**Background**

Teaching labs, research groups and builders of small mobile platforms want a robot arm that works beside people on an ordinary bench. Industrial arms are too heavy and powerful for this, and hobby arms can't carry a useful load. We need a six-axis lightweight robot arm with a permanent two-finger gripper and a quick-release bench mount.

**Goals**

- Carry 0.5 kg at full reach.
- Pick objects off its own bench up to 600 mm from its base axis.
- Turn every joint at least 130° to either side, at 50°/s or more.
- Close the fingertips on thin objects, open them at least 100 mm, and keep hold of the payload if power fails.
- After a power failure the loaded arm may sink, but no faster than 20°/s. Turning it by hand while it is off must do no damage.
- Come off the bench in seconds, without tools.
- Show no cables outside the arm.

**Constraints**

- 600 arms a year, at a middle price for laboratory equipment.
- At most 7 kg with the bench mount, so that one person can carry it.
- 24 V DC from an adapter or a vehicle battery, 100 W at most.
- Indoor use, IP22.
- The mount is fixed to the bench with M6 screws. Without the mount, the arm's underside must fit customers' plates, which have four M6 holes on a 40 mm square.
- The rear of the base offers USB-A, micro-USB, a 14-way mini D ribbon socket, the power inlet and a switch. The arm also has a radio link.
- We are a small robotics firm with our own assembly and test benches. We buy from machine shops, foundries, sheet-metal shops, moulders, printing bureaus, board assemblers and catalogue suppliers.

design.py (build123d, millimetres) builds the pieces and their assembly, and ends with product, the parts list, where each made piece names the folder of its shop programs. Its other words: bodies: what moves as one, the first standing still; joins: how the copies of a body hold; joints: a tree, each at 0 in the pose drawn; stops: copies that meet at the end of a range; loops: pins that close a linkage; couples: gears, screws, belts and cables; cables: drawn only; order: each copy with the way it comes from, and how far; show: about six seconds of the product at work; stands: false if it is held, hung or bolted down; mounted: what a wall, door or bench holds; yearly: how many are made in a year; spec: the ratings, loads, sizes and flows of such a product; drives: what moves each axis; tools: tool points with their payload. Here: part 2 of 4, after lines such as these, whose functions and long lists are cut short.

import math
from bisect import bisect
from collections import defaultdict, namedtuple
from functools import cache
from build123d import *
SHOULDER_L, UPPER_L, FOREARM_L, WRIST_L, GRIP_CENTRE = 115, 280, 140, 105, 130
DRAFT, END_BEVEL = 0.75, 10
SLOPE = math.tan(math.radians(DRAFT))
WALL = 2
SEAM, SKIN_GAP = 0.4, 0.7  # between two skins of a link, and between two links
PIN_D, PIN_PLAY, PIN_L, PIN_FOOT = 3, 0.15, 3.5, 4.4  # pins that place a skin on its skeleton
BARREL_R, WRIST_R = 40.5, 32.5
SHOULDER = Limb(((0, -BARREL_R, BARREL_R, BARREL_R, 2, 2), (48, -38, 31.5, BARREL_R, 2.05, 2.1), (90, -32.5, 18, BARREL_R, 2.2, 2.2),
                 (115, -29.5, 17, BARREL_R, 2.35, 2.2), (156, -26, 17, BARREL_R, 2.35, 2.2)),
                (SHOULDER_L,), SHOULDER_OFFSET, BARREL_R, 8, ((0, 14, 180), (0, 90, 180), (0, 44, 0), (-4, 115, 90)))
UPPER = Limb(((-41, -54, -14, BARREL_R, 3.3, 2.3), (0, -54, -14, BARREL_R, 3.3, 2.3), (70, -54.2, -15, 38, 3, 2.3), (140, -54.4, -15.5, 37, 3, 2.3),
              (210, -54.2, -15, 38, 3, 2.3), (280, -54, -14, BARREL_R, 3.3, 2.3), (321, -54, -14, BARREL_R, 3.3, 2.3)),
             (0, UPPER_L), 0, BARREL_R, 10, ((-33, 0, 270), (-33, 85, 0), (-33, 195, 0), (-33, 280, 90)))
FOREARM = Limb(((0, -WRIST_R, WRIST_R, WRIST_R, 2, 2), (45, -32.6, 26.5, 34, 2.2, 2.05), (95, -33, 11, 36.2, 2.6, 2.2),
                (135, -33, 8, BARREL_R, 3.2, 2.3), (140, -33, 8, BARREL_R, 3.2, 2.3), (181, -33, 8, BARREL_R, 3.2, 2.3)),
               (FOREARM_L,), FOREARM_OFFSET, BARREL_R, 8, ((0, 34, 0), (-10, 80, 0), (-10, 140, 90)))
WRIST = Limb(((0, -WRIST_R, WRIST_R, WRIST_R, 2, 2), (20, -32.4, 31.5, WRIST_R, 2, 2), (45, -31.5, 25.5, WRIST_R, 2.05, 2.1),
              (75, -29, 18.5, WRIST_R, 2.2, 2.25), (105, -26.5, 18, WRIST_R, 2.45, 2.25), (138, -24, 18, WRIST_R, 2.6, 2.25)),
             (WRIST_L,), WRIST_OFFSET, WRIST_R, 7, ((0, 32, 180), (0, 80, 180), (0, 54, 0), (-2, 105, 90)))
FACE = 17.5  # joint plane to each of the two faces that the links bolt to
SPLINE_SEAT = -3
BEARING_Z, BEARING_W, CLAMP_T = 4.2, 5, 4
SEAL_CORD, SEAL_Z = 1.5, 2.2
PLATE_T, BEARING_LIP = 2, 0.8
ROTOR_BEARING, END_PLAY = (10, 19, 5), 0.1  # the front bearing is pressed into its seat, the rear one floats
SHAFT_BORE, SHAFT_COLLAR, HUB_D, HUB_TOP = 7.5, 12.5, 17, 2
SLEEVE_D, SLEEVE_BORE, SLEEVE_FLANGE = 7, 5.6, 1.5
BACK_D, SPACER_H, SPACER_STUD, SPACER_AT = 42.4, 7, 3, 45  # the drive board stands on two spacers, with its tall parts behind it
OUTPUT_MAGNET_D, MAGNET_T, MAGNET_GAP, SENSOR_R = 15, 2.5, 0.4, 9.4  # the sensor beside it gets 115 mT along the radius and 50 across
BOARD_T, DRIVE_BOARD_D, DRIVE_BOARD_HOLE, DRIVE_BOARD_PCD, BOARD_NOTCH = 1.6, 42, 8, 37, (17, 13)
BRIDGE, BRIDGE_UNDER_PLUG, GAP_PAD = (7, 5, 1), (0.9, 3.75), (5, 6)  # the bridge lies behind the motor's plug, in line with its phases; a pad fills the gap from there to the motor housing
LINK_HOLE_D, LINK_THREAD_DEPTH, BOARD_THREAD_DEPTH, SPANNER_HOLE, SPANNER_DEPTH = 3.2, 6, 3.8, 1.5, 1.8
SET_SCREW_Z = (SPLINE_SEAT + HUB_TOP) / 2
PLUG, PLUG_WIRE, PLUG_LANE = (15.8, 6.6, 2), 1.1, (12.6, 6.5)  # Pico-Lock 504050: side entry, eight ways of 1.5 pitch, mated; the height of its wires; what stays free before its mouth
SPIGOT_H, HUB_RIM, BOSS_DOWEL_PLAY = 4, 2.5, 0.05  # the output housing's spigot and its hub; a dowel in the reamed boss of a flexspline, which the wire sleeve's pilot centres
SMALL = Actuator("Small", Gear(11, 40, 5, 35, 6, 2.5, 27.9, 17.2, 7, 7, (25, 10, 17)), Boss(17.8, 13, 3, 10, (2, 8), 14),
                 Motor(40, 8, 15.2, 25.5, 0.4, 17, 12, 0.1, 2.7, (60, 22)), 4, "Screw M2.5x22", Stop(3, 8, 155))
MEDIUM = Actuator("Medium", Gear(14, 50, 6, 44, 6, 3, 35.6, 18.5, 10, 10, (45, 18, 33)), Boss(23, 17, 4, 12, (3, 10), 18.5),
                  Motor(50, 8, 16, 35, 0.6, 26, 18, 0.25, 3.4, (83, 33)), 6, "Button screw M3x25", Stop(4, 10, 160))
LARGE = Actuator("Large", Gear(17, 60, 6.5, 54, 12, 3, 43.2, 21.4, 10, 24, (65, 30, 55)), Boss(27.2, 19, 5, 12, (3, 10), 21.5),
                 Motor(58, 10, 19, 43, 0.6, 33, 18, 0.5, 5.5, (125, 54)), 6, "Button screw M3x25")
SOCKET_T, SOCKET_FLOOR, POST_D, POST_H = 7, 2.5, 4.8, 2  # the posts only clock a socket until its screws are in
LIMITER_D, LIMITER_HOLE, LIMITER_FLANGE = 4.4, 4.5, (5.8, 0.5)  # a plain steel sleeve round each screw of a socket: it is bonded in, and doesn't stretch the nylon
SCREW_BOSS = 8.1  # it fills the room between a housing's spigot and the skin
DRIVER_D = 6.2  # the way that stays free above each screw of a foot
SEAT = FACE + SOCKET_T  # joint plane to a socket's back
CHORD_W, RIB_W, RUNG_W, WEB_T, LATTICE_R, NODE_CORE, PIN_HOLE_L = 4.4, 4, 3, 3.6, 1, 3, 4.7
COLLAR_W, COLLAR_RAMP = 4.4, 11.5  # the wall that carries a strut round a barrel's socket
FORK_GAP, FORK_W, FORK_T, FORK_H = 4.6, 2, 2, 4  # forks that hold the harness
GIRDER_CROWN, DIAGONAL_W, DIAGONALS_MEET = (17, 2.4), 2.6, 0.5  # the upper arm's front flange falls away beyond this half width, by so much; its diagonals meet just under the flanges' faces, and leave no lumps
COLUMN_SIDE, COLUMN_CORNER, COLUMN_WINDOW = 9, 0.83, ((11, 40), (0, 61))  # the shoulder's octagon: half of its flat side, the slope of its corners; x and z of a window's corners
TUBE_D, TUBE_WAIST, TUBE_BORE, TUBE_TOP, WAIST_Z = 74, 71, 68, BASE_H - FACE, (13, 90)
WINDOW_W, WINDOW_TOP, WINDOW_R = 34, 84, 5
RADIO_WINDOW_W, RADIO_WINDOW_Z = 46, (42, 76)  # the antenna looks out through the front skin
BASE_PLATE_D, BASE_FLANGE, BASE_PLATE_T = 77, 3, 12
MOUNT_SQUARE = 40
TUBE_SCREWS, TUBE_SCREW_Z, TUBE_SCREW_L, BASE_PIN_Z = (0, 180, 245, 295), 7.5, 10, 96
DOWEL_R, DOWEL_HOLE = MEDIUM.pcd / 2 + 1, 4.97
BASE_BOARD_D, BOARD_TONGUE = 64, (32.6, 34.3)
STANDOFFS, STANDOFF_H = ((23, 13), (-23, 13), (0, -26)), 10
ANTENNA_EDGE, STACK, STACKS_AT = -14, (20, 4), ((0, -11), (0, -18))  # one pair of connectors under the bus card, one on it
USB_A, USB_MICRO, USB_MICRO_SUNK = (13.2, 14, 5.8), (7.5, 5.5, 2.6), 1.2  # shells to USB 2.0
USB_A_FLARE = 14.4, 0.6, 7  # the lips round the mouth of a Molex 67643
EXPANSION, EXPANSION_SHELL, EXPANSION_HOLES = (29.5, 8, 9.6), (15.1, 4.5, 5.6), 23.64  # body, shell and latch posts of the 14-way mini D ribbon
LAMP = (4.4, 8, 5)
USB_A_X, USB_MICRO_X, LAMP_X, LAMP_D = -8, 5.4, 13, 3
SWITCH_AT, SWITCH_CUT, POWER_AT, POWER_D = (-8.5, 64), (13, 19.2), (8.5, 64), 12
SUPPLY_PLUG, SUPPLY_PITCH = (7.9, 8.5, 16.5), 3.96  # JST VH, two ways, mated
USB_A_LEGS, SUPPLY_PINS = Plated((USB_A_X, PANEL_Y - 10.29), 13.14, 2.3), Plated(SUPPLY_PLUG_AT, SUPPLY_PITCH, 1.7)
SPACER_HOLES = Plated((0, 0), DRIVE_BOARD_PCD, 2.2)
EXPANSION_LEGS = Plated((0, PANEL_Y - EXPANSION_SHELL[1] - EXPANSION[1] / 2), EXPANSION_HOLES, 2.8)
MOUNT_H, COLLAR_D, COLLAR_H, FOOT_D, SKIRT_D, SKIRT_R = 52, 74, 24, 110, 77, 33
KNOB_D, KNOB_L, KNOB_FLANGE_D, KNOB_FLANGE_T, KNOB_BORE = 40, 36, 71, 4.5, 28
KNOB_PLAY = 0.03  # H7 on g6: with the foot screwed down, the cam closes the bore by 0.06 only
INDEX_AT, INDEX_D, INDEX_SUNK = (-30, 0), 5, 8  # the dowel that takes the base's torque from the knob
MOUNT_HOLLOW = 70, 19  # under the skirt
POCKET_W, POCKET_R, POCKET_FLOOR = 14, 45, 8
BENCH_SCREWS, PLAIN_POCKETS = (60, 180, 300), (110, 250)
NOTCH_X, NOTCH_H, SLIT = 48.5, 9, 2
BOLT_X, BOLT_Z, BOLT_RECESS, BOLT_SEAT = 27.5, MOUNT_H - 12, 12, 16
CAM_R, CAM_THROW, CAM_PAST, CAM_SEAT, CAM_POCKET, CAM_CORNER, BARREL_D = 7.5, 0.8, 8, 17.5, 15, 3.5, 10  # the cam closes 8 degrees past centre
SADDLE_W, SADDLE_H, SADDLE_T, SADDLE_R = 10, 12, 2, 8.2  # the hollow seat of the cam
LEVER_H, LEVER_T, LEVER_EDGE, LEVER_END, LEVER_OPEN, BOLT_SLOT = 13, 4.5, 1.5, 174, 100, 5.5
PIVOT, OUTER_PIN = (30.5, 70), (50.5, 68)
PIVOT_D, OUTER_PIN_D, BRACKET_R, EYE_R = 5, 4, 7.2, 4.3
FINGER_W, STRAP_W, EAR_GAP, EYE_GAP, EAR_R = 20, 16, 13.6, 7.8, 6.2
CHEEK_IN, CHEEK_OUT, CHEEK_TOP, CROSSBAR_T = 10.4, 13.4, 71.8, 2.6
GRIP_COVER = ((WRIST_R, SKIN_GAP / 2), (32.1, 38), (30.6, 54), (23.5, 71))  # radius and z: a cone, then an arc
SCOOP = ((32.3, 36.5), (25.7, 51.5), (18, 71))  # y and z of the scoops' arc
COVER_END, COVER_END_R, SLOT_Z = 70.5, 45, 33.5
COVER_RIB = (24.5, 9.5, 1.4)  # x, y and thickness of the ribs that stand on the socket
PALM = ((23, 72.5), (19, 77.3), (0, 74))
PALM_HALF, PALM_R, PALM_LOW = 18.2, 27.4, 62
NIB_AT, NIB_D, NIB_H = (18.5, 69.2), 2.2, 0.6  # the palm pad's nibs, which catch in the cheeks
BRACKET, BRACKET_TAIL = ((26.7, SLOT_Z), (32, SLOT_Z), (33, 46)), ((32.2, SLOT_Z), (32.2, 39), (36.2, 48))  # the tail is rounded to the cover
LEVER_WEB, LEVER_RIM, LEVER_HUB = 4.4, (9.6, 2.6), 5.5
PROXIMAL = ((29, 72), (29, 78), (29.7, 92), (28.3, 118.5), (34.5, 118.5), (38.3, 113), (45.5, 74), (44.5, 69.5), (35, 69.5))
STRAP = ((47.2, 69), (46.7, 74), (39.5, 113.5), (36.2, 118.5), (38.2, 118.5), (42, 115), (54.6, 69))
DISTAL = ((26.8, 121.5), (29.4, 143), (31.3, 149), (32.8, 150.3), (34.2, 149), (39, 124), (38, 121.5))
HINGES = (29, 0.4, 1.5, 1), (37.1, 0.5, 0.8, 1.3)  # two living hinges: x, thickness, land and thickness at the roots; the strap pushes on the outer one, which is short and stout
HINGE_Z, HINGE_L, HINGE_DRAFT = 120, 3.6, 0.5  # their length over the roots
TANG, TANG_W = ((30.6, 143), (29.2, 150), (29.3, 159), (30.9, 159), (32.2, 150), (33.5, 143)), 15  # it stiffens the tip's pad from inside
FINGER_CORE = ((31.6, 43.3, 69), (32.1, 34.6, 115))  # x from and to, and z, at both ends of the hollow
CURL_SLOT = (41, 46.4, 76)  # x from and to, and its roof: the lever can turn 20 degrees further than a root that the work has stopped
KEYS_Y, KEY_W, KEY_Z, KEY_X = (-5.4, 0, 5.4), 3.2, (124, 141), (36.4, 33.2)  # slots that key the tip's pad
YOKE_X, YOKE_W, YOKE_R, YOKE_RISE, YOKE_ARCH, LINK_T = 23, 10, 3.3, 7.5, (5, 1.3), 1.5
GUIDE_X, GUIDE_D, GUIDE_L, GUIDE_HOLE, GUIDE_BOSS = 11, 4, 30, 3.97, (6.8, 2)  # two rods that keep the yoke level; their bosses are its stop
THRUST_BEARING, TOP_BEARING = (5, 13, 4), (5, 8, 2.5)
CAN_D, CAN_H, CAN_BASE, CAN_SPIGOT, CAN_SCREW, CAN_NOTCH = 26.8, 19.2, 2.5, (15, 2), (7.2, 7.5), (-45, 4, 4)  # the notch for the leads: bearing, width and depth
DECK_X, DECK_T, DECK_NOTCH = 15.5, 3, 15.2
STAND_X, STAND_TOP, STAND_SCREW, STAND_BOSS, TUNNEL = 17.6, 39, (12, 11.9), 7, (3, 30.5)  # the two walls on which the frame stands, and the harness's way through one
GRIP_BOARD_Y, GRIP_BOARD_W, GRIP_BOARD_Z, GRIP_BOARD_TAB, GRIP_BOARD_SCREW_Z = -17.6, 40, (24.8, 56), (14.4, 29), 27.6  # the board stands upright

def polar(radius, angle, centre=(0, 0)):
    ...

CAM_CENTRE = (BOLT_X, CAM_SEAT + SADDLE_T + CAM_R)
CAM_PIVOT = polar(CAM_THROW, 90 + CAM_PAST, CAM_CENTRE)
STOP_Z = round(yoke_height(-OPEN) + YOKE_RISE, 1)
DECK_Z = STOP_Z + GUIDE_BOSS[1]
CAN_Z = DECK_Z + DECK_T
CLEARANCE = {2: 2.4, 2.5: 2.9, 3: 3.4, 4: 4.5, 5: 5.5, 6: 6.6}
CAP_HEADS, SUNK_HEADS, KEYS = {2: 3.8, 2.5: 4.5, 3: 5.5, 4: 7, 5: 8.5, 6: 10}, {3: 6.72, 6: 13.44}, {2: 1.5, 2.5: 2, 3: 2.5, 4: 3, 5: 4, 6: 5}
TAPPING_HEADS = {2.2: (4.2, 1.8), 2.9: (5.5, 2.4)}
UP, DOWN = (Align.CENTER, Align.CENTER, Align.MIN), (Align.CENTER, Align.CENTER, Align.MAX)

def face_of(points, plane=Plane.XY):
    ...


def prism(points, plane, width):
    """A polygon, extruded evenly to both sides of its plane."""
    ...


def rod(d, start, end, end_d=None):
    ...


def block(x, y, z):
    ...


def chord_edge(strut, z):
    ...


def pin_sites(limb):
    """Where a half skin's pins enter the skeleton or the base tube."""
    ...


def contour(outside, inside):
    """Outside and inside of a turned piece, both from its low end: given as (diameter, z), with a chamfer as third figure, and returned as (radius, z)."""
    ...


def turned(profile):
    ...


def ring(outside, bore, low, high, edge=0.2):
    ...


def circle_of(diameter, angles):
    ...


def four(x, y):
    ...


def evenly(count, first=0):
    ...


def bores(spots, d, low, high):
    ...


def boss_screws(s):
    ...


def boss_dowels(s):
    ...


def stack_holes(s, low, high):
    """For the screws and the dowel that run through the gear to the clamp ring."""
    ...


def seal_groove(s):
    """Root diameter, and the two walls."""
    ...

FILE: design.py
@cache
def make_drive_board():
    with BuildPart() as board:
        with BuildSketch():
            Circle(DRIVE_BOARD_D / 2)
            Circle(DRIVE_BOARD_HOLE / 2, mode=Mode.SUBTRACT)
            with PolarLocations(DRIVE_BOARD_PCD / 2, 2, SPACER_AT):
                Circle(SPACER_HOLES.d / 2, mode=Mode.SUBTRACT)
            with Locations((-BOARD_NOTCH[0], 0)):
                RectangleRounded(8, BOARD_NOTCH[1], 1, align=(Align.MAX, Align.CENTER), mode=Mode.SUBTRACT)
        extrude(amount=BOARD_T)
    return board.part


# ---------------------------------------------------------------- bought parts of the actuators
def make_circular_spline(s):
    with BuildPart() as spline:
        add(turned(ring(s.gear.od, s.gear.pitch_d + 0.06, s.plate, SPLINE_SEAT, 0.3)))
        add(stack_holes(s, s.plate, SPLINE_SEAT), mode=Mode.SUBTRACT)
    return spline.part


def make_flexspline(s):
    d, boss, skin = s.gear.pitch_d - 0.2, s.boss.d, 0.35
    with BuildPart() as cup:
        add(turned(contour([(d, s.plate + 0.3), (d, s.floor - 1, 1.2), (boss, s.floor - 1), (boss, s.floor)],
                           [(d - 2 * skin, s.plate + 0.3), (d - 2 * skin, s.floor - 1 - skin, 1), (boss, s.floor - 1 - skin), (boss, s.floor - s.boss_t),
                            (s.gear.bore, s.floor - s.boss_t), (s.gear.bore, s.floor)])))
        add(bores(boss_screws(s), CLEARANCE[s.boss.thread], s.flange, s.floor), mode=Mode.SUBTRACT)
        add(bores(boss_dowels(s), s.boss.dowel[0] + BOSS_DOWEL_PLAY, s.flange, s.floor), mode=Mode.SUBTRACT)
    return cup.part


def make_wave_generator(s):
    d, race, low, seat = s.gear.pitch_d - 1.3, 0.82 * s.gear.pitch_d, s.plate + 0.5, s.plate - BEARING_LIP
    with BuildPart() as plug:
        add(turned(contour([(SHAFT_COLLAR, seat), (SHAFT_COLLAR, low), (d, low, 0.2), (d, SPLINE_SEAT, 0.2), (race + 2, SPLINE_SEAT), (race + 2, SPLINE_SEAT - 1.5),
                            (race - 2, SPLINE_SEAT - 1.5), (race - 2, SPLINE_SEAT), (HUB_D, SPLINE_SEAT), (HUB_D, HUB_TOP, 0.3)], [(ROTOR_BEARING[0], seat), (ROTOR_BEARING[0], HUB_TOP)])))
        add(rod(3, (0, 0, SET_SCREW_Z), (HUB_D, 0, SET_SCREW_Z)), mode=Mode.SUBTRACT)
    return plug.part


def make_stator(m, low):
    """The lamination stack with its end windings."""
    d, tall = m.d, (m.length - m.stack) / 2
    with BuildPart() as stator:
        add(turned(ring(d, m.gap_d, low, low + m.stack)))
        add(turned(ring(d - 3.4, m.gap_d + 2.6, low - tall, low + m.stack + tall, min((d - m.gap_d - 6) / 8, 1))))
        with Locations((0, 0, low - tall), (0, 0, low + m.stack + tall)):
            with PolarLocations((d + m.gap_d) / 4, m.slots, 180 / m.slots):
                Box((d - m.gap_d) / 2, 0.8, 1.5 * tall, mode=Mode.SUBTRACT)
    return stator.part


def make_magnet_rotor(m, low, over=2):
    with BuildPart() as rotor:
        add(turned(ring(m.gap_d - 2 * m.gap, m.bore, low - over, low + m.stack + over)))
        with Locations((0, 0, low + m.stack / 2)):
            with PolarLocations(m.gap_d / 2 - m.gap, m.slots + 2):
                Box(3, 0.5, m.stack + 2 * over, mode=Mode.SUBTRACT)
    return rotor.part


def roller_track(s, play):
    """The vee of the crossed rollers, from its low end."""
    pitch, middle = (s.gear.od + s.bearing_d) / 2, BEARING_Z + BEARING_W / 2
    return [(pitch + play, BEARING_Z), (pitch + play, middle - 1.2), (pitch + 2.9 + play, middle), (pitch + play, middle + 1.2), (pitch + play, BEARING_Z + BEARING_W)]


def make_roller_outer_ring(s):
    return turned(contour([(s.bearing_d, BEARING_Z, 0.2), (s.bearing_d, BEARING_Z + BEARING_W, 0.2)], roller_track(s, 0.1)))


def make_roller_inner_ring(s):
    return turned(contour(roller_track(s, -0.1), [(s.gear.od, BEARING_Z, 0.2), (s.gear.od, BEARING_Z + BEARING_W, 0.2)]))


def make_seal(s):
    with BuildPart() as seal:
        Torus((seal_groove(s)[0] + SEAL_CORD) / 2, SEAL_CORD / 2)
    return seal.part


def make_ball_outer_ring(bearing, split):
    return turned(ring(bearing[1], split + 0.2, 0, bearing[2], min(bearing[2] / 15, 0.3)))


def make_ball_inner_ring(bearing, split):
    return turned(contour([(split, 0), (split, bearing[2])], [(bearing[0], 0), (bearing[0], bearing[2])]))


def make_output_magnet():
    return turned(ring(OUTPUT_MAGNET_D, SLEEVE_D + 0.03, 0, MAGNET_T))


def make_connector():
    """A header on its board with the keyed plug in it. The wires leave toward +y."""
    with BuildPart() as connector:
        Box(*PLUG, align=UP)
        with Locations((0, -PLUG[1] / 2, PLUG[2])):
            Box(PLUG[0] - 4, 2, 3, mode=Mode.SUBTRACT)
    return connector.part


def make_bridge():
    """A QFN case, with the mark at its first pin."""
    with BuildPart() as chip:
        Box(*BRIDGE, align=DOWN)
        with Locations((0.8 - BRIDGE[0] / 2, BRIDGE[1] / 2 - 0.8, -BRIDGE[2])):
            Cylinder(0.3, 0.1, mode=Mode.SUBTRACT)
    return chip.part


def make_gap_pad():
    """As it is squeezed."""
    with BuildPart() as pad:
        with BuildSketch():
            RectangleRounded(*GAP_PAD, 0.5)
        extrude(amount=SPACER_H - BRIDGE[2])
    return pad.part


# ---------------------------------------------------------------- fasteners, to their standards
def screw(outside, key, depth):
    with BuildPart() as bolt:
        add(turned(contour(outside, [(0, outside[0][1]), (0, outside[-1][1])])))
        with BuildSketch(Plane.XY.offset(outside[-1][1])):
            RegularPolygon(key / 2, 6, major_radius=False)
        extrude(amount=-depth, mode=Mode.SUBTRACT)
    return bolt.part


def make_cap_screw(d, length):
    return screw([(d, -length, 0.12 * d), (d, 0), (CAP_HEADS[d], 0), (CAP_HEADS[d], d, 0.1 * d)], KEYS[d], 0.55 * d)


def make_button_screw(d, length):
    return screw([(d, -length, 0.12 * d), (d, 0), (1.9 * d, 0), (1.9 * d, 0.25), (1.73 * d, 0.22 * d), (0.85 * d, 0.55 * d)], 2, 0.35 * d)


def make_sunk_screw(d, length):
    return screw([(d, -length, 0.1 * d), (d, (d - SUNK_HEADS[d]) / 2), (SUNK_HEADS[d], 0)], 2 * d / 3, 0.44 * d)


def make_set_screw():
    return screw([(3, -3, 0.36), (3, 0)], 1.5, 1.2)


def make_tapping_screw(d, length):
    head, height = TAPPING_HEADS[d]
    with BuildPart() as bolt:
        add(turned(contour([(0.2 * d, -length), (d, 0.8 * d - length), (d, 0), (head, 0), (head, height, 0.4 * height)], [(0, -length), (0, height)])))
        with Locations((0, 0, height)):
            with PolarLocations(0, 2, angular_range=180):
                Box(d, 0.5, 2, mode=Mode.SUBTRACT)
    return bolt.part


def make_limiter(length):
    flange, thick = LIMITER_FLANGE
    return turned(contour([(LIMITER_D, -length, 0.1), (LIMITER_D, 0), (flange, 0), (flange, thick)], [(LINK_HOLE_D, -length), (LINK_HOLE_D, thick, 0.1)]))


def make_dowel(d, length):
    return turned(contour([(d, 0, 0.1 * d), (d, length, 0.1 * d)], [(0, 0), (0, length)]))


# ================================================================ skeletons
def drafted(points, plane, depth):
    """A polygon raised from a parting plane, with draft."""
    low, high = ([plane.from_local_coords((x, y, z)) for x, y in inset(points, abs(z) * SLOPE)] for z in (0, depth))
    sides = [(low[k - 1], low[k], high[k], high[k - 1]) for k in range(len(points))]
    return Solid(Shell([Face(Wire.make_polygon(corners)) for corners in (low, high, *sides)]))


@cache
def link_socket(s, collared=False):
    """The ring that seats on an actuator, with a boss for each screw. z runs into the link from the joint plane; its back lies at SEAT. The holes under a collar come with that."""
    step, lean, middle = 180 / len(s.screws), SOCKET_T * SLOPE, (s.belt + s.spigot) / 4
    with BuildPart() as socket:
        add(turned(contour([(s.belt - 2 * lean, FACE), (s.belt, SEAT)], [(0, FACE), (0, SEAT)])))
        add([rod(SCREW_BOSS - 2 * lean, (x, y, FACE), (x, y, SEAT), SCREW_BOSS) for x, y in circle_of(s.pcd, s.screws)])
        add(turned(contour([(s.spigot + 2 * lean + 0.6, FACE), (s.spigot + 2 * lean, FACE + 0.3), (s.spigot, SEAT)], [(0, FACE), (0, SEAT)])), mode=Mode.SUBTRACT)
        with BuildSketch(Plane.XY.offset(FACE)) as pockets:
            with PolarLocations(middle, 2 * len(s.screws), step / 2):
                SlotOverall(math.radians(step) * middle - SCREW_BOSS - 2.5 * (s is SMALL), (s.belt - s.spigot) / 2 - 4, rotation=90)
        for pocket in pockets.sketch.faces():
            extrude(pocket, SOCKET_T - SOCKET_FLOOR, dir=(0, 0, 1), taper=2, mode=Mode.SUBTRACT)
        add([rod(POST_D, (x, y, FACE), (x, y, FACE - POST_H), POST_D - 0.12) for x, y in circle_of(s.pcd, evenly(2))])
        add([rod(POST_D / 2, (x, y, FACE - POST_H), (x, y, SEAT - SOCKET_FLOOR), POST_D / 2 - 0.3) for x, y in circle_of(s.pcd, s.channels)], mode=Mode.SUBTRACT)
        add(bores([spot for spot in circle_of(s.pcd, s.screws) if not (collared and spot in near_screws(s))], LIMITER_HOLE, FACE, SEAT), mode=Mode.SUBTRACT)
    return socket.part


def barrel_frame(limb, z):
    """On a barrel's joint face, with z running into the link."""
    return Pos(0, limb.face, z) * Rot(90, 0, 0)


def lattice_plane(limb):
    """The mould parts here, on the backs of the barrels' sockets: u across, v along the link, and the normal toward the back."""
    return Plane.XZ.offset(SEAT - limb.face)


def barrel_sockets(strut):
    """Frame and size of each; the strut lies toward the frame's -y."""
    return [(barrel_frame(strut.limb, z) * Rot(0, 0, turn), size) for z, size, turn in zip(strut.limb.barrels[::-1], (strut.head, strut.foot), (0, 180))]


def near_screws(s):
    return [(x, y) for x, y in circle_of(s.pcd, s.screws) if y < 0]


def collar(s, height):
    """It stands on the strut's side of a socket, with a boss for each screw there, and runs out before the others."""
    outside, top, lean = s.spigot + 2 * COLLAR_W, SEAT + height, 2 * height * SLOPE
    with BuildPart() as wall:
        add(rod(outside, (0, 0, SEAT), (0, 0, top), outside - lean))
        add(prism([(-s.belt, SEAT), (COLLAR_RAMP, SEAT), (COLLAR_RAMP, SEAT + 1), (0, top), (-s.belt, top)], Plane.YZ, 2 * s.belt), mode=Mode.INTERSECT)
        add([rod(SCREW_BOSS, (x, y, SEAT), (x, y, top), SCREW_BOSS - lean) for x, y in near_screws(s)])
    return wall.part


def screw_rooms(s, seat):
    """The room for each head on a collar. It opens into the bore, and leaves no thin wall there."""
    with BuildPart() as rooms:
        with BuildSketch(Plane.XY.offset(seat)):
            with Locations(*[Rot(0, 0, angle) * Pos(s.pcd / 2 - DRIVER_D / 2, 0) for angle in s.screws if angle > 180]):
                SlotCenterToCenter(DRIVER_D, DRIVER_D)
        extrude(amount=15, taper=-2 * DRAFT)
    return rooms.part


def round_collars(strut, grow=0.1):
    """The collars' outsides and their middle bosses, through the whole strut."""
    return [frame * rod(d + grow, (0, y, FACE), (0, y, 2 * SEAT + 5)) for frame, s in barrel_sockets(strut) for d, y in ((s.spigot + 2 * COLLAR_W, 0), (SCREW_BOSS, -s.pcd / 2))]


def rungs(strut):
    return strut.nodes[-2::-2][::-1]


def chord_side(strut, inset, low, high):
    return [(chord_edge(strut, z) - inset, z) for z in (low, *(z for z, *_ in strut.rows if low < z < high), high)]


def window(face, plane, depth):
    """An opening through a wall that is raised from a parting plane: it widens away from the plane."""
    return plane * Solid.make_loft([face.outer_wire(), face.outer_wire().offset_2d(abs(depth) * SLOPE).moved(Pos(0, 0, depth))], ruled=True)

def lattice_cells(strut):
    """What the diagonals, the rungs and the collar leave between a channel's chords: cored from the back, down to the web."""
    corners = [Vector(chord_edge(strut, z) - CHORD_W / 2 if z in rungs(strut) else 0, z) for z in strut.nodes]
    with BuildSketch() as room:
        add(face_of(mirrored(chord_side(strut, CHORD_W, strut.nodes[0], strut.rows[-1][0]))))
        with Locations((0, strut.limb.barrels[-1])):
            Circle(strut.head.spigot / 2 + COLLAR_W + 0.5, mode=Mode.SUBTRACT)
        for a, b in zip(corners, corners[1:]):
            for side in (1, -1):
                with Locations((side * (a + b).X / 2, (a + b).Y / 2)):
                    Rectangle((b - a).length, RIB_W, rotation=math.degrees(math.atan2((b - a).Y, side * (b - a).X)), mode=Mode.SUBTRACT)
        with Locations(*[(0, z) for z in rungs(strut)]):
            Rectangle(2 * BARREL_R, RUNG_W, mode=Mode.SUBTRACT)
    floor = [(front - WEB_T, z) for z, *_, front in strut.rows]
    behind = prism([*floor, (-BARREL_R, floor[-1][1]), (-BARREL_R, floor[0][1])], Plane.YZ, 2 * BARREL_R)
    return [window(face.fillet_2d(LATTICE_R, face.vertices()), Plane.XZ.offset(-max(floor)[0]), BARREL_R) & behind for face in room.faces() if face.area > 20]


def node_cores(strut):
    """Pins that core out a channel's lumps: from both sides where ribs meet a chord or the small socket, from the back where a chord runs into that socket's collar."""
    plane, cores, s, centre = lattice_plane(strut.limb), [], strut.head, strut.limb.barrels[-1]
    pin = lambda x, z, depth: plane * rod(NODE_CORE, (x, z, 0), (x, z, depth), NODE_CORE + 2 * abs(depth) * SLOPE)
    for z in rungs(strut):
        cores += [pin(side * (chord_edge(strut, z) - CHORD_W - 0.6), z + 2.2 * (z == strut.nodes[0]), depth) for side in (1, -1) for depth in (24, -20)]
    if s is SMALL:
        x, z = polar(s.pcd / 2, -30, (0, centre))
        cores += [*(pin(0, centre - s.pcd / 2, depth) for depth in (24, -SOCKET_T)), pin(x, z, 24), pin(-x, z, 24)]
    return cores


def channel(strut):
    """Two chords that stand on the foot, a web across their fronts, and a lattice behind it."""
    plane, parting, start, stop = lattice_plane(strut.limb), strut.limb.face - SEAT, strut.rows[0][0], strut.rows[-1][0]
    legs = chord_side(strut, CHORD_W, start, strut.nodes[0] - RUNG_W / 2)[::-1]
    profile = [(back, z) for z, _, back, _ in strut.rows] + [(front, z) for z, *_, front in strut.rows[::-1]]
    deepest, foremost = min(profile)[0] - 1, max(profile)[0] + 1
    with BuildPart() as body:
        add([drafted(mirrored([*legs, *chord_side(strut, 0, start, stop)]), plane, parting - y) for y in (deepest, foremost)])
        add(lattice_cells(strut), mode=Mode.SUBTRACT)
        add(drafted(mirrored(chord_side(strut, RUNG_W, strut.nodes[0] - RUNG_W, stop + 1)), Plane.XZ.offset(-deepest), deepest - strut.ribs), mode=Mode.SUBTRACT)
        add(prism(profile, Plane.YZ, 2 * BARREL_R), mode=Mode.INTERSECT)
    return body.part


def girder_span():
    """z at both ends of the upper arm's openings, which stop short of the side screws' bosses."""
    return [z + side * (s.pcd / 4 + SCREW_BOSS / 2 + 1) for z, s, side in zip(UPPER.barrels, (LARGE, MEDIUM), (1, -1))]


def girder(strut):
    """Two flanges as far apart as the skins allow. A slide from each side forms the triangular openings between their diagonals."""
    (start, half, back, front), stop, (flat, fall), (low, high) = strut.rows[0], strut.rows[-1][0], GIRDER_CROWN, girder_span()
    corners = [Vector((back + DIAGONALS_MEET, front - DIAGONALS_MEET)[k % 2], z) for k, z in enumerate(strut.nodes)]
    with BuildSketch() as room:
        with Locations(((back + front) / 2, (low + high) / 2)):
            Rectangle(front - back - 2 * CHORD_W - 0.2, high - low)
        for a, b in zip(corners, corners[1:]):
            with Locations((a + b) / 2):
                Rectangle((b - a).length, DIAGONAL_W, rotation=math.degrees(math.atan2((b - a).Y, (b - a).X)), mode=Mode.SUBTRACT)
    openings = [window(face.fillet_2d(LATTICE_R, face.vertices()), Plane.YZ, side * (half + 1)) for face in room.faces() for side in (1, -1)]
    with BuildPart() as body:
        add([drafted(mirrored([(half, start), (half, stop)]), lattice_plane(UPPER), depth) for depth in (-SEAT - back, -SOCKET_T)])
        add(prism(mirrored([(flat, front), (half + 1, front - fall * (half + 1 - flat) / (half - flat)), (half + 1, back - 1)]), Plane.XY, 4 * UPPER_L), mode=Mode.INTERSECT)
        add([opening - round_collars(strut) for opening in openings], mode=Mode.SUBTRACT)
    return body.part


def octagon(row, wall):
    """A section of the shoulder's column. It is widest where the mould parts, and its corners clear the foot's screws."""
    (z, half, back, front), parting = row, SHOULDER.face - SEAT
    side = [(half - abs(y - parting) * SLOPE, y) for y in (-COLUMN_SIDE, parting, COLUMN_SIDE)]
    points = mirrored([(side[0][0] + (back + COLUMN_SIDE) * COLUMN_CORNER, back), *side, (side[-1][0] - (front - COLUMN_SIDE) * COLUMN_CORNER, front)])
    return face_of(inset(points, wall), Plane.XY.offset(z)).outer_wire()


def column_room(strut):
    """The slide that forms the shoulder's foot hollows the column up to the collar."""
    return Solid.make_loft([octagon((z - 5 * (z < SEAT), *sizes), WEB_T) for z, *sizes in strut.rows], ruled=True)


def column_windows():
    """One in front and one behind, where the harness comes out."""
    corner, apex = COLUMN_WINDOW
    outline = face_of([corner, apex, (-corner[0], corner[1])])
    return [window(outline.fillet_2d(2 * LATTICE_R, outline.vertices()), lattice_plane(SHOULDER), side * BARREL_R) for side in (1, -1)]


def column(strut):
    """It stands on a floor in the foot's ring."""
    with BuildPart() as body:
        add(Solid.make_loft([octagon(row, 0) for row in strut.rows], ruled=True))
        add(block((-BARREL_R, BARREL_R), (-BARREL_R, BARREL_R), (0, SEAT)), mode=Mode.SUBTRACT)
        add(rod(strut.foot.spigot + 1, (0, 0, SEAT - SOCKET_FLOOR), (0, 0, SEAT)))
        add([column_room(strut) - round_collars(strut), *column_windows()], mode=Mode.SUBTRACT)
    return body.part


def collar_sites(strut):
    return [frame * Pos(x, y, 0) for frame, s in barrel_sockets(strut) for x, y in near_screws(s)]


def collar_holes(strut):
    """As they are moulded: with draft, and with stock for the reamer."""
    wide = LIMITER_HOLE - 0.2
    return [site * rod(wide, (0, 0, FACE), (0, 0, SEAT + strut.collar), wide - 2 * (SOCKET_T + strut.collar) * SLOPE) for site in collar_sites(strut)]


def socket_roof(strut):
    """The draft on the back of the foot's socket, which leaves a flat seat for each screw."""
    s, parting = strut.foot, strut.limb.face - SEAT
    far = s.belt / 2 + abs(parting) + 1
    with BuildPart() as roof:
        add(prism([(parting - far, SEAT), (parting + far, SEAT), (parting, SEAT + far * SLOPE)], Plane.YZ, 2 * math.sqrt((s.belt / 2) ** 2 - parting ** 2) - 0.2))
        add(turned(contour([(s.belt, SEAT), (s.belt, SEAT + 1)], [(s.spigot, SEAT), (s.spigot, SEAT + 1)])), mode=Mode.INTERSECT)
        add([block((x - 3.2, x + 3.2), sorted((y - math.copysign(3.2, y), 2 * y)), (SEAT, SEAT + 1)) for x, y in circle_of(s.pcd, s.screws)], mode=Mode.SUBTRACT)
    return roof.part


@cache
def skeleton_moulding(strut):
    limb = strut.limb
    body = {UPPER: girder, SHOULDER: column}.get(limb, channel)(strut)
    with BuildPart() as skeleton:
        add(body)
        for frame, s in barrel_sockets(strut):
            add(frame * rod(s.belt - 2, (0, 0, FACE - 1), (0, 0, SEAT)), mode=Mode.SUBTRACT)
            add([frame * link_socket(s, collared=True), frame * collar(s, strut.collar)])
            add(frame * rod(s.spigot, (0, 0, SEAT), (0, 0, SEAT + 30), s.spigot + 60 * SLOPE), mode=Mode.SUBTRACT)
            add(frame * screw_rooms(s, SEAT + strut.collar), mode=Mode.SUBTRACT)
        add([*collar_holes(strut), *(node_cores(strut) if limb in (FOREARM, WRIST) else [])], mode=Mode.SUBTRACT)
        if limb != UPPER:
            add(bores(circle_of(strut.foot.pcd, strut.foot.screws), DRIVER_D, SEAT + 1, limb.barrels[-1] + BARREL_R), mode=Mode.SUBTRACT)
            add([link_socket(strut.foot), *socket_roof(strut).solids()])
        for z in strut.forks:
            prongs = [[(side * (FORK_GAP + FORK_W) / 2 + x, z + v) for x, v in four(FORK_W / 2, FORK_T / 2)] for side in (1, -1)]
            add([drafted(prong, Plane.XZ.offset(-strut.ribs - 2), FORK_H + 2) for prong in prongs])
    return skeleton.part


def pin_holes(strut):
    """Mouth and direction of each hole for a skin's pin."""
    return [(Vector(side * site.X, site.Y, site.Z), Vector(-side, 0, 0)) for site in pin_sites(strut.limb) for side in (1, -1)]


def make_skeleton(strut):
    with BuildPart() as skeleton:
        add(skeleton_moulding(strut))
        add([rod(PIN_D, mouth - way, mouth + way * PIN_HOLE_L) for mouth, way in pin_holes(strut)], mode=Mode.SUBTRACT)
        add([site * rod(LIMITER_HOLE, (0, 0, FACE), (0, 0, SEAT + strut.collar)) for site in collar_sites(strut)], mode=Mode.SUBTRACT)
    return skeleton.part


# ================================================================ base
def radial(angle, radius, z):
    """On a round wall, with z pointing out of it."""
    return Rot(0, 0, angle) * Pos(radius, 0, z) * Rot(0, 90, 0)


def sunk_hole(d, depth, bore=None):
    """A countersunk hole for an ISO 10642 screw, below z = 0."""
    bore = bore or CLEARANCE[d]
    return turned(contour([(bore, -depth), (bore, (bore - SUNK_HEADS[d]) / 2), (SUNK_HEADS[d], 0), (SUNK_HEADS[d], 1)], [(0, -depth), (0, 1)]))


def mount_holes():
    return [(x * MOUNT_SQUARE / 2, y * MOUNT_SQUARE / 2) for x, y in ((1, 1), (-1, 1), (-1, -1), (1, -1))]


def base_plate_profile():
    return contour([(BASE_PLATE_D, 0, 0.3), (BASE_PLATE_D, BASE_FLANGE, 0.3), (TUBE_BORE - 0.05, BASE_FLANGE), (TUBE_BORE - 0.05, BASE_PLATE_T, 0.5)], [(0, 0), (0, BASE_PLATE_T)])


def make_base_plate():
    with BuildPart() as plate:
        add(turned(base_plate_profile()))
        add(bores(mount_holes(), 6, 0, BASE_PLATE_T), mode=Mode.SUBTRACT)
        add(bores(STANDOFFS, 3, 0, BASE_PLATE_T), mode=Mode.SUBTRACT)
        add([radial(angle, TUBE_D / 2, TUBE_SCREW_Z) * rod(3, (0, 0, 0), (0, 0, -TUBE_SCREW_L - 1)) for angle in TUBE_SCREWS], mode=Mode.SUBTRACT)
    return plate.part


def base_tube_profile():
    (low, high), ramp, under = WAIST_Z, TUBE_D - TUBE_WAIST + 1, TUBE_TOP - SOCKET_T
    return contour([(TUBE_D, BASE_FLANGE, 0.3), (TUBE_D, low - 1.5), (TUBE_WAIST, low - 1.5 + ramp), (TUBE_WAIST, high - ramp), (TUBE_D, high), (TUBE_D, TUBE_TOP, 0.5)],
                   [(TUBE_BORE, BASE_FLANGE, 0.5), (TUBE_BORE, under), (MEDIUM.spigot, under), (MEDIUM.spigot, TUBE_TOP, 0.5)])


def make_base_tube():
    with BuildPart() as tube:
        add(turned(base_tube_profile()))
        with BuildSketch(Plane.XZ):
            RectangleRounded(WINDOW_W, 2 * WINDOW_TOP, WINDOW_R)
        extrude(amount=-TUBE_D, mode=Mode.SUBTRACT)
        with BuildSketch(Plane.XZ):
            with Locations((0, sum(RADIO_WINDOW_Z) / 2)):
                RectangleRounded(RADIO_WINDOW_W, RADIO_WINDOW_Z[1] - RADIO_WINDOW_Z[0], WINDOW_R)
        extrude(amount=TUBE_D, mode=Mode.SUBTRACT)
        add(bores(circle_of(MEDIUM.pcd, MEDIUM.screws), CLEARANCE[3], TUBE_TOP - SOCKET_T, TUBE_TOP), mode=Mode.SUBTRACT)
        add(bores(circle_of(2 * DOWEL_R, evenly(2)), DOWEL_HOLE, TUBE_TOP - SOCKET_T, TUBE_TOP), mode=Mode.SUBTRACT)
        add([radial(angle, TUBE_D / 2, TUBE_SCREW_Z) * sunk_hole(3, 5) for angle in TUBE_SCREWS], mode=Mode.SUBTRACT)
        add(rod(PIN_D, (0, -TUBE_D, BASE_PIN_Z), (0, TUBE_D, BASE_PIN_Z)), mode=Mode.SUBTRACT)
    return tube.part


def base_board(legs, tongue):
    with BuildPart() as board:
        with BuildSketch():
            Circle(BASE_BOARD_D / 2)
            if tongue:
                Rectangle(*BOARD_TONGUE, align=(Align.CENTER, Align.MIN))
            with Locations(*STANDOFFS):
                Circle(1.6, mode=Mode.SUBTRACT)
            with Locations(legs.middle), GridLocations(legs.apart, 0, 2, 1):
                Circle(legs.d / 2, mode=Mode.SUBTRACT)
        extrude(amount=BOARD_T)
    return board.part


def make_connector_board():
    return base_board(USB_A_LEGS, tongue=True)


def make_bus_card():
    return base_board(EXPANSION_LEGS, tongue=True)


def make_processor_board():
    return base_board(SUPPLY_PINS, tongue=False)


def make_antenna_card():
    with BuildPart() as card:
        with BuildSketch():
            Circle(BASE_BOARD_D / 2)
            with Locations((0, ANTENNA_EDGE)):
                Rectangle(RADIO_WINDOW_W, BASE_BOARD_D, align=(Align.CENTER, Align.MAX), mode=Mode.INTERSECT)
            with Locations(STANDOFFS[2]):
                Circle(1.6, mode=Mode.SUBTRACT)
        extrude(amount=BOARD_T)
    return card.part


def make_standoff(d, flats, height, stud):
    with BuildPart() as standoff:
        with BuildSketch():
            RegularPolygon(flats / 2, 6, major_radius=False)
        extrude(amount=height)
        add(turned(contour([(d, -stud, 0.1 * d), (d, -d / 4), (0.78 * d, -d / 4), (0.78 * d, 0)], [(0, -stud), (0, 0)])))
        add(bores([(0, 0)], d, height - 2 * d, height), mode=Mode.SUBTRACT)
    return standoff.part


def make_panel_socket(size):
    """A shell that lies on its board with its mouth at y = 0, round a tongue that carries the contacts."""
    width, length, height = size
    with BuildPart() as shell:
        Box(width, length, height, align=(Align.CENTER, Align.MAX, Align.MIN))
        with Locations((0, 0, height / 2)):
            Box(width - 0.7, 1.3 * length, height - 0.7, mode=Mode.SUBTRACT)
        with Locations((0, -0.6, 0.62 * height)):
            Box(width - 2.2, length - 1, 0.3 * height, align=(Align.CENTER, Align.MAX, Align.CENTER))
    return shell.part


def make_usb_a_socket():
    (width, _, height), (wide, long, tall) = USB_A, USB_A_FLARE
    rim = lambda w, h, y: face_of(four(w / 2, h / 2), Plane.XZ.offset(y)).outer_wire().moved(Pos(0, 0, height / 2))
    with BuildPart() as socket:
        add([make_panel_socket(USB_A), Solid.make_loft([rim(width, height, long), rim(wide, tall, 0)]) - Solid.make_loft([rim(width - 0.7, height - 0.7, long), rim(width - 0.1, height - 0.1, 0)])])
    return socket.part


def make_expansion_socket():
    """A shell between two latch posts, on a body that lies behind the panel. The shell's mouth is at y = 0."""
    with BuildPart() as socket:
        with Locations((0, -EXPANSION_SHELL[1], 0)):
            Box(*EXPANSION, align=(Align.CENTER, Align.MAX, Align.MIN))
        with Locations((0, 0, (EXPANSION[2] - EXPANSION_SHELL[2]) / 2)):
            add(make_panel_socket(EXPANSION_SHELL))
        with Locations(*[(x, -1, EXPANSION[2] / 2) for x in (-EXPANSION_HOLES / 2, EXPANSION_HOLES / 2)]):
            Box(3, EXPANSION_SHELL[1], 4, align=(Align.CENTER, Align.MAX, Align.CENTER))
    return socket.part


def make_supply_connector():
    """An upright header with the latching plug in it."""
    with BuildPart() as connector:
        Box(*SUPPLY_PLUG, align=UP)
        with Locations((0, SUPPLY_PLUG[1] / 2, SUPPLY_PLUG[2])):
            Box(SUPPLY_PLUG[0], 4, 8, mode=Mode.SUBTRACT)
    return connector.part


def make_lamp():
    with BuildPart() as lamp:
        with Locations((0, -WALL - 1.5, 0)):
            Box(*LAMP, align=(Align.CENTER, Align.MAX, Align.MIN))
        add(rod(LAMP_D, (0, -WALL - 2, LAMP[2] / 2), (0, 0, LAMP[2] / 2)))
    return lamp.part


def make_stacking_connector():
    with BuildPart() as connector:
        Box(*STACK, STANDOFF_H / 2, align=UP)
        Box(STACK[0] - 1.2, STACK[1] - 0.8, STANDOFF_H, align=UP)
    return connector.part


def make_switch():
    """The panel's face lies at z = 0."""
    with BuildPart() as switch:
        Box(21, 15, 2, align=UP)
        Box(19, 12.7, 11, align=DOWN)
        add(prism([(-8.3, 2), (8.3, 2), (8.3, 5.1), (-8.3, 3.1)], Plane.XZ, 10))
        with Locations((-3.5, 0, -11), (3.5, 0, -11)):
            Box(0.8, 4.8, 6.1, align=DOWN)
    return switch.part


def make_power_socket():
    with BuildPart() as socket:
        add(turned(contour([(POWER_D, -12, 0.5), (POWER_D, 0), (14.5, 0), (14.5, 2, 0.5)], [(0, -12), (0, -7), (9, -7), (9, 2)])))
        add(bores(circle_of(5, evenly(4, 45)), 1.2, -16, -1))
    return socket.part


def make_power_nut():
    with BuildPart() as nut:
        with BuildSketch():
            RegularPolygon(7, 6, major_radius=False, rotation=30)
            Circle(POWER_D / 2, mode=Mode.SUBTRACT)
        extrude(amount=2)
    return nut.part


# ================================================================ quick-connect socket
def mount_profile():
    """The skirt between the first two points of the outside is an arc."""
    (hollow, roof), recess, bore = MOUNT_HOLLOW, MOUNT_H - KNOB_FLANGE_T, KNOB_D
    return contour([(FOOT_D, 0), (SKIRT_D, MOUNT_H - COLLAR_H), (COLLAR_D, MOUNT_H - COLLAR_H), (COLLAR_D, MOUNT_H, 0.3)],
                   [(hollow, 0, 0.5), (hollow, roof), (bore, roof, 0.5), (bore, recess, 1), (KNOB_FLANGE_D + 0.6, recess), (KNOB_FLANGE_D + 0.6, MOUNT_H)])


def make_mount():
    outside, inside = mount_profile()
    with BuildPart() as mount:
        with BuildSketch(Plane.XZ):
            with BuildLine():
                RadiusArc(*outside[:2], -SKIRT_R)
                Polyline(*outside[1:], *inside[::-1], outside[0])
            make_face()
        revolve(axis=Axis.Z)
        with BuildSketch(Plane.XY.offset(POCKET_FLOOR)):
            with Locations(*[Rot(0, 0, angle) * Pos(POCKET_R + 10, 0) for angle in BENCH_SCREWS + PLAIN_POCKETS]):
                SlotCenterToCenter(20, POCKET_W)
        extrude(amount=MOUNT_H, mode=Mode.SUBTRACT)
        add(bores(circle_of(2 * POCKET_R, BENCH_SCREWS), CLEARANCE[6], 0, POCKET_FLOOR), mode=Mode.SUBTRACT)
        for d, depth in ((DOWEL_HOLE, INDEX_SUNK), (INDEX_D - 0.25, INDEX_SUNK + 0.8)):
            add(bores([INDEX_AT], d, MOUNT_H - KNOB_FLANGE_T - depth, MOUNT_H), mode=Mode.SUBTRACT)
        add(block((NOTCH_X, FOOT_D), (-FOOT_D, FOOT_D), (0, NOTCH_H)), mode=Mode.SUBTRACT)
        add(block((0, FOOT_D), (-SLIT / 2, SLIT / 2), (0, MOUNT_H)), mode=Mode.SUBTRACT)
        add([rod(CLEARANCE[5], (BOLT_X, -COLLAR_D, BOLT_Z), (BOLT_X, COLLAR_D, BOLT_Z)), rod(BOLT_RECESS, (BOLT_X, -COLLAR_D, BOLT_Z), (BOLT_X, -BOLT_SEAT, BOLT_Z))], mode=Mode.SUBTRACT)
        with BuildSketch(Plane.XZ.offset(-CAM_SEAT)):
            with Locations((CAM_POCKET, BOLT_Z)):
                RectangleRounded(30, LEVER_H + 0.6, CAM_CORNER, align=(Align.MIN, Align.CENTER))
        extrude(amount=-COLLAR_D, mode=Mode.SUBTRACT)
    return mount.part


def knob_profile():
    return contour([(KNOB_D - KNOB_PLAY, -KNOB_L, 1), (KNOB_D - KNOB_PLAY, -KNOB_FLANGE_T), (KNOB_FLANGE_D, -KNOB_FLANGE_T), (KNOB_FLANGE_D, 0, 0.3)], [(KNOB_BORE, -KNOB_L, 0.5), (KNOB_BORE, 0, 0.5)])


def make_knob():
    with BuildPart() as knob:
        add(turned(knob_profile()))
        add([Pos(x, y, -KNOB_FLANGE_T) * Rot(180, 0, 0) * sunk_hole(6, KNOB_FLANGE_T) for x, y in mount_holes()], mode=Mode.SUBTRACT)
        add(bores([INDEX_AT], INDEX_D + 0.1, -KNOB_FLANGE_T, 0), mode=Mode.SUBTRACT)
    return knob.part


def saddle_outline():
    with BuildSketch() as outline:
        Rectangle(SADDLE_W, SADDLE_T + SADDLE_R / 2, align=(Align.CENTER, Align.MIN))
        with Locations((0, SADDLE_T + SADDLE_R)):
            Circle(SADDLE_R, mode=Mode.SUBTRACT)
    return outline.sketch.face()


def make_saddle():
    with BuildPart() as saddle:
        extrude(saddle_outline(), SADDLE_H / 2, both=True)
        add(rod(CLEARANCE[5], (0, 0, 0), (0, SADDLE_R, 0)), mode=Mode.SUBTRACT)
    return saddle.part


def clamp_lever_outline():
    """The cam, and the handle that lies round the back of the collar."""
    radius, start = COLLAR_D / 2 + LEVER_T / 2, math.degrees(math.atan2(*CAM_CENTRE[::-1]))
    with BuildSketch() as outline:
        SlotArc(CenterArc((0, 0), radius, start, LEVER_END - start), LEVER_T, mode=Mode.ADD)
        with Locations(CAM_CENTRE):
            Circle(CAM_R)
        fillet([v for v in outline.vertices() if abs(math.dist((v.X, v.Y), CAM_CENTRE) - CAM_R) < 0.01 and v.X < BOLT_X + 2], 4.5)
    return outline.sketch.face()


def bolt_slot_frame():
    """On the floor of the slot in which the bolt swings, with x pointing out of it."""
    return Pos(*CAM_PIVOT) * Rot(0, 0, LEVER_OPEN - 180 + math.degrees(math.asin(5 / BARREL_D)))


def make_clamp_lever():
    with BuildPart() as lever:
        extrude(clamp_lever_outline(), LEVER_H / 2, both=True)
        fillet(lever.faces().filter_by(Axis.Z).edges(), LEVER_EDGE)
        add(bores([CAM_PIVOT], BARREL_D, -LEVER_H, LEVER_H), mode=Mode.SUBTRACT)
        add(bolt_slot_frame() * block((0, 12), (-9.5, 9.5), (-BOLT_SLOT / 2, BOLT_SLOT / 2)), mode=Mode.SUBTRACT)
    return lever.part


def barrel_profile():
    half = LEVER_H / 2 + 0.25
    return contour([(BARREL_D - 0.05, -half, 0.2), (BARREL_D - 0.05, half, 0.2)], [(0, -half), (0, half)])


def make_barrel():
    with BuildPart() as barrel:
        add(turned(barrel_profile()))
        add(rod(5, (0, -BARREL_D, 0), (0, BARREL_D, 0)), mode=Mode.SUBTRACT)
    return barrel.part


# ================================================================ gripper
def inset(points, by):
    """A polygon with every side moved inward."""
    corners, turn = [Vector(p) for p in points], math.copysign(1, face_of(points).normal_at().Z)
    normals = [Vector(0, 0, turn).cross(b - a).normalized() for a, b in zip(corners, corners[1:] + corners[:1])]
    return [tuple(p + (normals[k - 1] + normals[k]) * by / (1 + normals[k - 1].dot(normals[k])))[:2] for k, p in enumerate(corners)]


def across(points, width, radius=0, corners=(), draft=DRAFT):
    """An outline in x and z, with some corners rounded, raised with draft to both sides of its parting plane."""
    sections = []
    for y in (-width / 2, 0, width / 2):
        lean = abs(y) * math.tan(math.radians(draft))
        outline = inset(points, lean)
        face = face_of(outline)
        face = face.fillet_2d(radius - lean, [face.vertices().sort_by_distance(outline[k])[0] for k in corners]) if corners else face
        sections.append(Plane.XZ.offset(y) * face.outer_wire())
    return Solid.make_loft(sections, ruled=True)


def boss(centre, radius, width):
    return [rod(2 * radius, (centre[0], 0, centre[1]), (centre[0], side * width / 2, centre[1]), 2 * radius - width * SLOPE) for side in (1, -1)]


def cross_hole(centre, d):
    return rod(d, (centre[0], -FINGER_W, centre[1]), (centre[0], FINGER_W, centre[1]))


def mirrored(side):
    return [*side, *((-x, z) for x, z in side[::-1])]


def gap(x, half, low, high):
    """The room that a slide leaves: reaching half to each side at low, and opening toward high."""
    wide = half + abs(high - low) * SLOPE
    return prism([(-half, low), (half, low), (wide, high), (-wide, high)], Plane.YZ.offset(sum(x) / 2), x[1] - x[0])


def harness_tunnel():
    half, top = TUNNEL
    return prism(mirrored([(half + (top - FACE) * SLOPE, FACE), (half, top)]), Plane.XZ.offset((CHEEK_OUT + 1) / 2), CHEEK_OUT + 1)


def board_screws():
    return mirrored([(STAND_SCREW[0], GRIP_BOARD_SCREW_Z)])


def gripper_socket_moulding():
    """The socket with a floor, two walls for the frame and two pads for the board."""
    floor, height = Plane.XY.offset(SEAT), STAND_TOP - SEAT
    with BuildPart() as socket:
        add(link_socket(SMALL))
        add(rod(SMALL.spigot + 1, (0, 0, SEAT - SOCKET_FLOOR), (0, 0, SEAT)))
        add([drafted([(x, side * STAND_SCREW[1] + y) for x, y in four(STAND_X, 1.7)], floor, height) for side in (1, -1)])
        add([rod(STAND_BOSS, (x, y, SEAT), (x, y, STAND_TOP), STAND_BOSS - 2 * height * SLOPE) for x, y in four(*STAND_SCREW)])
        add([drafted([(x + u, GRIP_BOARD_Y + 2 + v) for u, v in four(2.1, 2)], floor, z + 3 - SEAT) for x, z in board_screws()])
        add([rod(10.4, (0, 0, SEAT - SOCKET_FLOOR), (0, 0, SEAT), 10), harness_tunnel()], mode=Mode.SUBTRACT)
        add([rod(2.15, (x, y, SEAT), (x, y, STAND_TOP), 2.41) for x, y in four(*STAND_SCREW)], mode=Mode.SUBTRACT)
        add(bores(mirrored([(GUIDE_X, 0)]), GUIDE_D + 0.1, SEAT - SOCKET_FLOOR, SEAT), mode=Mode.SUBTRACT)
    return socket.part


def make_gripper_socket():
    with BuildPart() as socket:
        add(gripper_socket_moulding())
        add([rod(1.7, (x, GRIP_BOARD_Y, z), (x, -STAND_SCREW[1], z)) for x, z in board_screws()], mode=Mode.SUBTRACT)
    return socket.part


def cheek_outline():
    """Its two legs straddle a wall of the socket, and take the torque of the last joint."""
    with BuildSketch() as outline:
        add(face_of(mirrored([(STAND_X - 0.1, STAND_TOP), (STAND_X, SLOT_Z), *BRACKET[1:], polar(BRACKET_R, -11, PIVOT), (PIVOT[0], CHEEK_TOP), (DECK_NOTCH + 0.3, CHEEK_TOP), (DECK_NOTCH, CAN_Z)])))
        with Locations(*mirrored([PIVOT])):
            Circle(BRACKET_R)
    return outline.sketch.face()


def cheek_gaps():
    """The room between the cheeks: over and beside the deck, and under it."""
    column = block((-DECK_X, DECK_X), (-CHEEK_OUT, CHEEK_OUT), (0, CAN_Z))
    return gap((-50, 50), CHEEK_IN - 0.3, SLOT_Z - 1, PIVOT[1] + BRACKET_R + 1) - column, gap((-DECK_X, DECK_X), CHEEK_IN - 0.7, DECK_Z, SLOT_Z - 1)

def deck_holes():
    """The motor's seat and screws, the frame's own screws, and the cores of the guide rods' holes."""
    return [*bores([(0, 0)], CAN_SPIGOT[0] + 0.1, CAN_Z - CAN_SPIGOT[1], CAN_Z), *bores([(0, 0)], THRUST_BEARING[1] - 2, DECK_Z, CAN_Z), *bores(four(*CAN_SCREW), CLEARANCE[2], DECK_Z, CAN_Z),
            *(rod(3.1, (x, y, STAND_TOP), (x, y, CAN_Z), 3.35) for x, y in four(*STAND_SCREW)), *bores(mirrored([(GUIDE_X, 0)]), GUIDE_D - 0.5, STOP_Z, CAN_Z)]


def gripper_frame_moulding():
    """Two cheeks that end in the fingers' root brackets."""
    (inner, _), (outer, _) = BRACKET[:2]
    with BuildPart() as frame:
        extrude(Plane.XZ * cheek_outline(), CHEEK_OUT, both=True)
        for room in cheek_gaps():
            add(room, mode=Mode.SUBTRACT)
        add([rod(STAND_BOSS - 0.5, (x, y, STAND_TOP), (x, y, CAN_Z), STAND_BOSS - 0.2) for x, y in four(*STAND_SCREW)])
        add(bores(mirrored([(GUIDE_X, 0)]), GUIDE_BOSS[0], STOP_Z, DECK_Z))
        add([block(x, (-CHEEK_IN - 1, CHEEK_IN + 1), (SLOT_Z, SLOT_Z + CROSSBAR_T)) for x in ((inner, outer), (-outer, -inner))])
        add(turned(contour([(90, SLOT_Z), (90, BRACKET_TAIL[-1][1])], [(2 * radius, z) for radius, z in BRACKET_TAIL])), mode=Mode.SUBTRACT)
        for hole in [*deck_holes(), *(cross_hole(spot, NIB_D + 0.3) for spot in mirrored([NIB_AT]))]:
            add(hole, mode=Mode.SUBTRACT)
    return frame.part


def pivot_ends():
    """On the cheeks' outer faces, with z pointing out."""
    return [Pos(x, side * CHEEK_OUT, z) * Rot(-90 * side, 0, 0) for x, z in mirrored([PIVOT]) for side in (1, -1)]


def make_gripper_frame():
    with BuildPart() as frame:
        add(gripper_frame_moulding())
        add([end * sunk_hole(3, 4, PIVOT_D) for end in pivot_ends()], mode=Mode.SUBTRACT)
        add(bores(mirrored([(GUIDE_X, 0)]), GUIDE_HOLE, STOP_Z, CAN_Z), mode=Mode.SUBTRACT)
    return frame.part


def pivot_profile():
    half, mouth = CHEEK_OUT - 1.2, SUNK_HEADS[3] - 2.4
    return contour([(PIVOT_D - 0.05, -half, 0.1), (PIVOT_D - 0.05, half, 0.1)], [(mouth, -half), (3, (mouth - 3) / 2 - half), (3, half - (mouth - 3) / 2), (mouth, half)])


def make_pivot():
    return turned(pivot_profile())


def cover_body(depth, low):
    """The gripper cover's round and its two scoops, depth under their surface."""
    (foot, _), *dome = GRIP_COVER
    dome = [(r - depth * k, z) for (r, z), k in zip(dome, (1, 1.03, 1.2))]
    scoop = [(y - 1.08 * depth, z) for y, z in SCOOP]
    with BuildPart() as body:
        with BuildSketch(Plane.XZ):
            with BuildLine():
                Polyline(dome[-1], (0, dome[-1][1]), (0, low), (foot - depth, low), dome[0])
                ThreePointArc(*dome)
            make_face()
        revolve(axis=Axis.Z)
        with BuildSketch(Plane.YZ):
            with BuildLine():
                ThreePointArc(*scoop)
                Polyline(scoop[-1], (foot + 5, scoop[-1][1]), (foot + 5, scoop[0][1]), scoop[0])
            make_face()
            mirror(about=Plane.YZ)
        extrude(amount=foot, both=True, mode=Mode.SUBTRACT)
    return body.part


def cover_end(grow=0):
    centre = COVER_END - COVER_END_R
    return rod(2 * (COVER_END_R + grow), (0, -40, centre), (0, 40, centre))


def make_gripper_cover():
    x, y, thick = COVER_RIB
    pilot, wall = math.sqrt((SMALL.belt / 2 + 0.1) ** 2 - (y - thick / 2) ** 2), math.sqrt((WRIST_R - 1.2) ** 2 - (y + thick / 2) ** 2)
    rib = [(x, SLOT_Z), (x + 0.2, SEAT), (pilot, SEAT), (pilot + 0.1, FACE + 2), (wall, FACE - 2), (wall, SLOT_Z)]
    with BuildPart() as cover:
        add(cover_body(0, SKIN_GAP / 2))
        add(cover_body(WALL, -1), mode=Mode.SUBTRACT)
        add(cover_end(), mode=Mode.INTERSECT)
        add(gap((-40, 40), CHEEK_OUT + 0.1, SLOT_Z, 80), mode=Mode.SUBTRACT)
        for side, at in four(1, y):
            add(prism([(side * u, z) for u, z in rib], Plane.XZ.offset(-at), thick + 0.3) & Pos(0, at) * gap((-40, 40), thick / 2 - 0.15, FACE - 3, SLOT_Z))
    return cover.part


def palm_hollow():
    """What the pad leaves free: the cover's end, the cheeks that it grips, and the levers' inner arms."""
    arms = YOKE_W / 2 + LINK_T + 0.9
    reliefs = [gap(x, arms, top, PALM_LOW - 1) for side in (1, -1) for x, top in ((sorted((side * 13.5, side * 30)), 74.1), (sorted((side * 20.5, side * 30)), 80))]
    return [cover_end(0.1), gap((-30, 30), CHEEK_OUT, CHEEK_TOP, PALM_LOW - 1), *reliefs]


def make_palm_pad():
    end, horn, middle = PALM
    with BuildPart() as pad:
        with BuildSketch(Plane.XY.offset(PALM_LOW)):
            Circle(PALM_R)
            Rectangle(2 * end[0] + 0.2, 2 * PALM_HALF, mode=Mode.INTERSECT)
        extrude(amount=20, taper=DRAFT)
        with BuildSketch(Plane.XZ):
            with BuildLine():
                ThreePointArc(horn, middle, (-horn[0], horn[1]))
                Polyline(mirrored([horn, (end[0] + 1, end[1] - 1.2), (end[0] + 1, PALM_LOW)]))
            make_face()
        extrude(amount=PALM_R, both=True, mode=Mode.INTERSECT)
        for hollow in palm_hollow():
            add(hollow, mode=Mode.SUBTRACT)
        add([rod(NIB_D, (x, y, NIB_AT[1]), (x, math.copysign(CHEEK_OUT - NIB_H, y), NIB_AT[1]), NIB_D - 0.6) for x, y in four(NIB_AT[0], CHEEK_OUT + 0.3)])
    return pad.part


def finger_hollows():
    """What the slide at the root takes out: the hollow, the room for the lever's hub, the gap between the strap's eyes and the slot in which the lever turns on."""
    (x0, x1, low), (x2, x3, high) = FINGER_CORE
    hub, eye = EAR_R + 0.3, EYE_R + 0.4
    arch = lambda centre, r: cross_hole(centre, 2 * r) + prism([(centre[0] - r, centre[1]), (centre[0] + r, centre[1]), (centre[0] + r + 0.2, 60), (centre[0] - r - 0.2, 60)], Plane.XZ, 2 * FINGER_W)
    between = gap((20, 46), EAR_GAP / 2 - 0.5, high, 60)
    return [prism([(x0 - 0.1, 60), (x1 + 0.2, 60), (x1, low), (x3, high), (x2, high)], Plane.XZ, FINGER_W) & between, arch(PIVOT, hub) & between,
            arch(OUTER_PIN, eye) & gap((40, 60), EYE_GAP / 2, OUTER_PIN[1] + eye, 60), gap(CURL_SLOT[:2], LEVER_WEB / 2 + 0.4, CURL_SLOT[2], 60)]


def pad_keys():
    (low, high), (deep, shallow) = KEY_Z, KEY_X
    side = [(20, low - 0.2), (deep, low), (shallow, high), (20, high + 0.2)]
    return [prism(side, Plane.XZ.offset(y), KEY_W + 1) & prism([(20, y0 - 0.2), (deep, y0), (deep, y1), (20, y1 + 0.2)], Plane.XY.offset(130), 60)
            for y in KEYS_Y for y0, y1 in [(-y - KEY_W / 2, -y + KEY_W / 2)]]


def living_hinge(x, thick, land, root):
    side = [(root / 2, -HINGE_L / 2), (thick / 2, -land / 2), (thick / 2, land / 2), (root / 2, HINGE_L / 2)]
    return across([(x + u, HINGE_Z + v) for u, v in mirrored(side)], STRAP_W, draft=HINGE_DRAFT)


@cache
def finger_blank():
    """Two segments and the outer strap in one moulding, joined at the waist by two living hinges, which are flexed while warm."""
    with BuildPart() as finger:
        add([across(PROXIMAL, FINGER_W, 3, (4, 5, 6)), across(DISTAL, FINGER_W, 1.4, (2, 3, 4, 5))])
        add([across(STRAP, STRAP_W, 3, (5,)), across(TANG, TANG_W), *(living_hinge(*sizes) for sizes in HINGES)])
        add([*boss(PIVOT, EAR_R, FINGER_W), *boss(OUTER_PIN, EYE_R, STRAP_W)])
    return finger.part
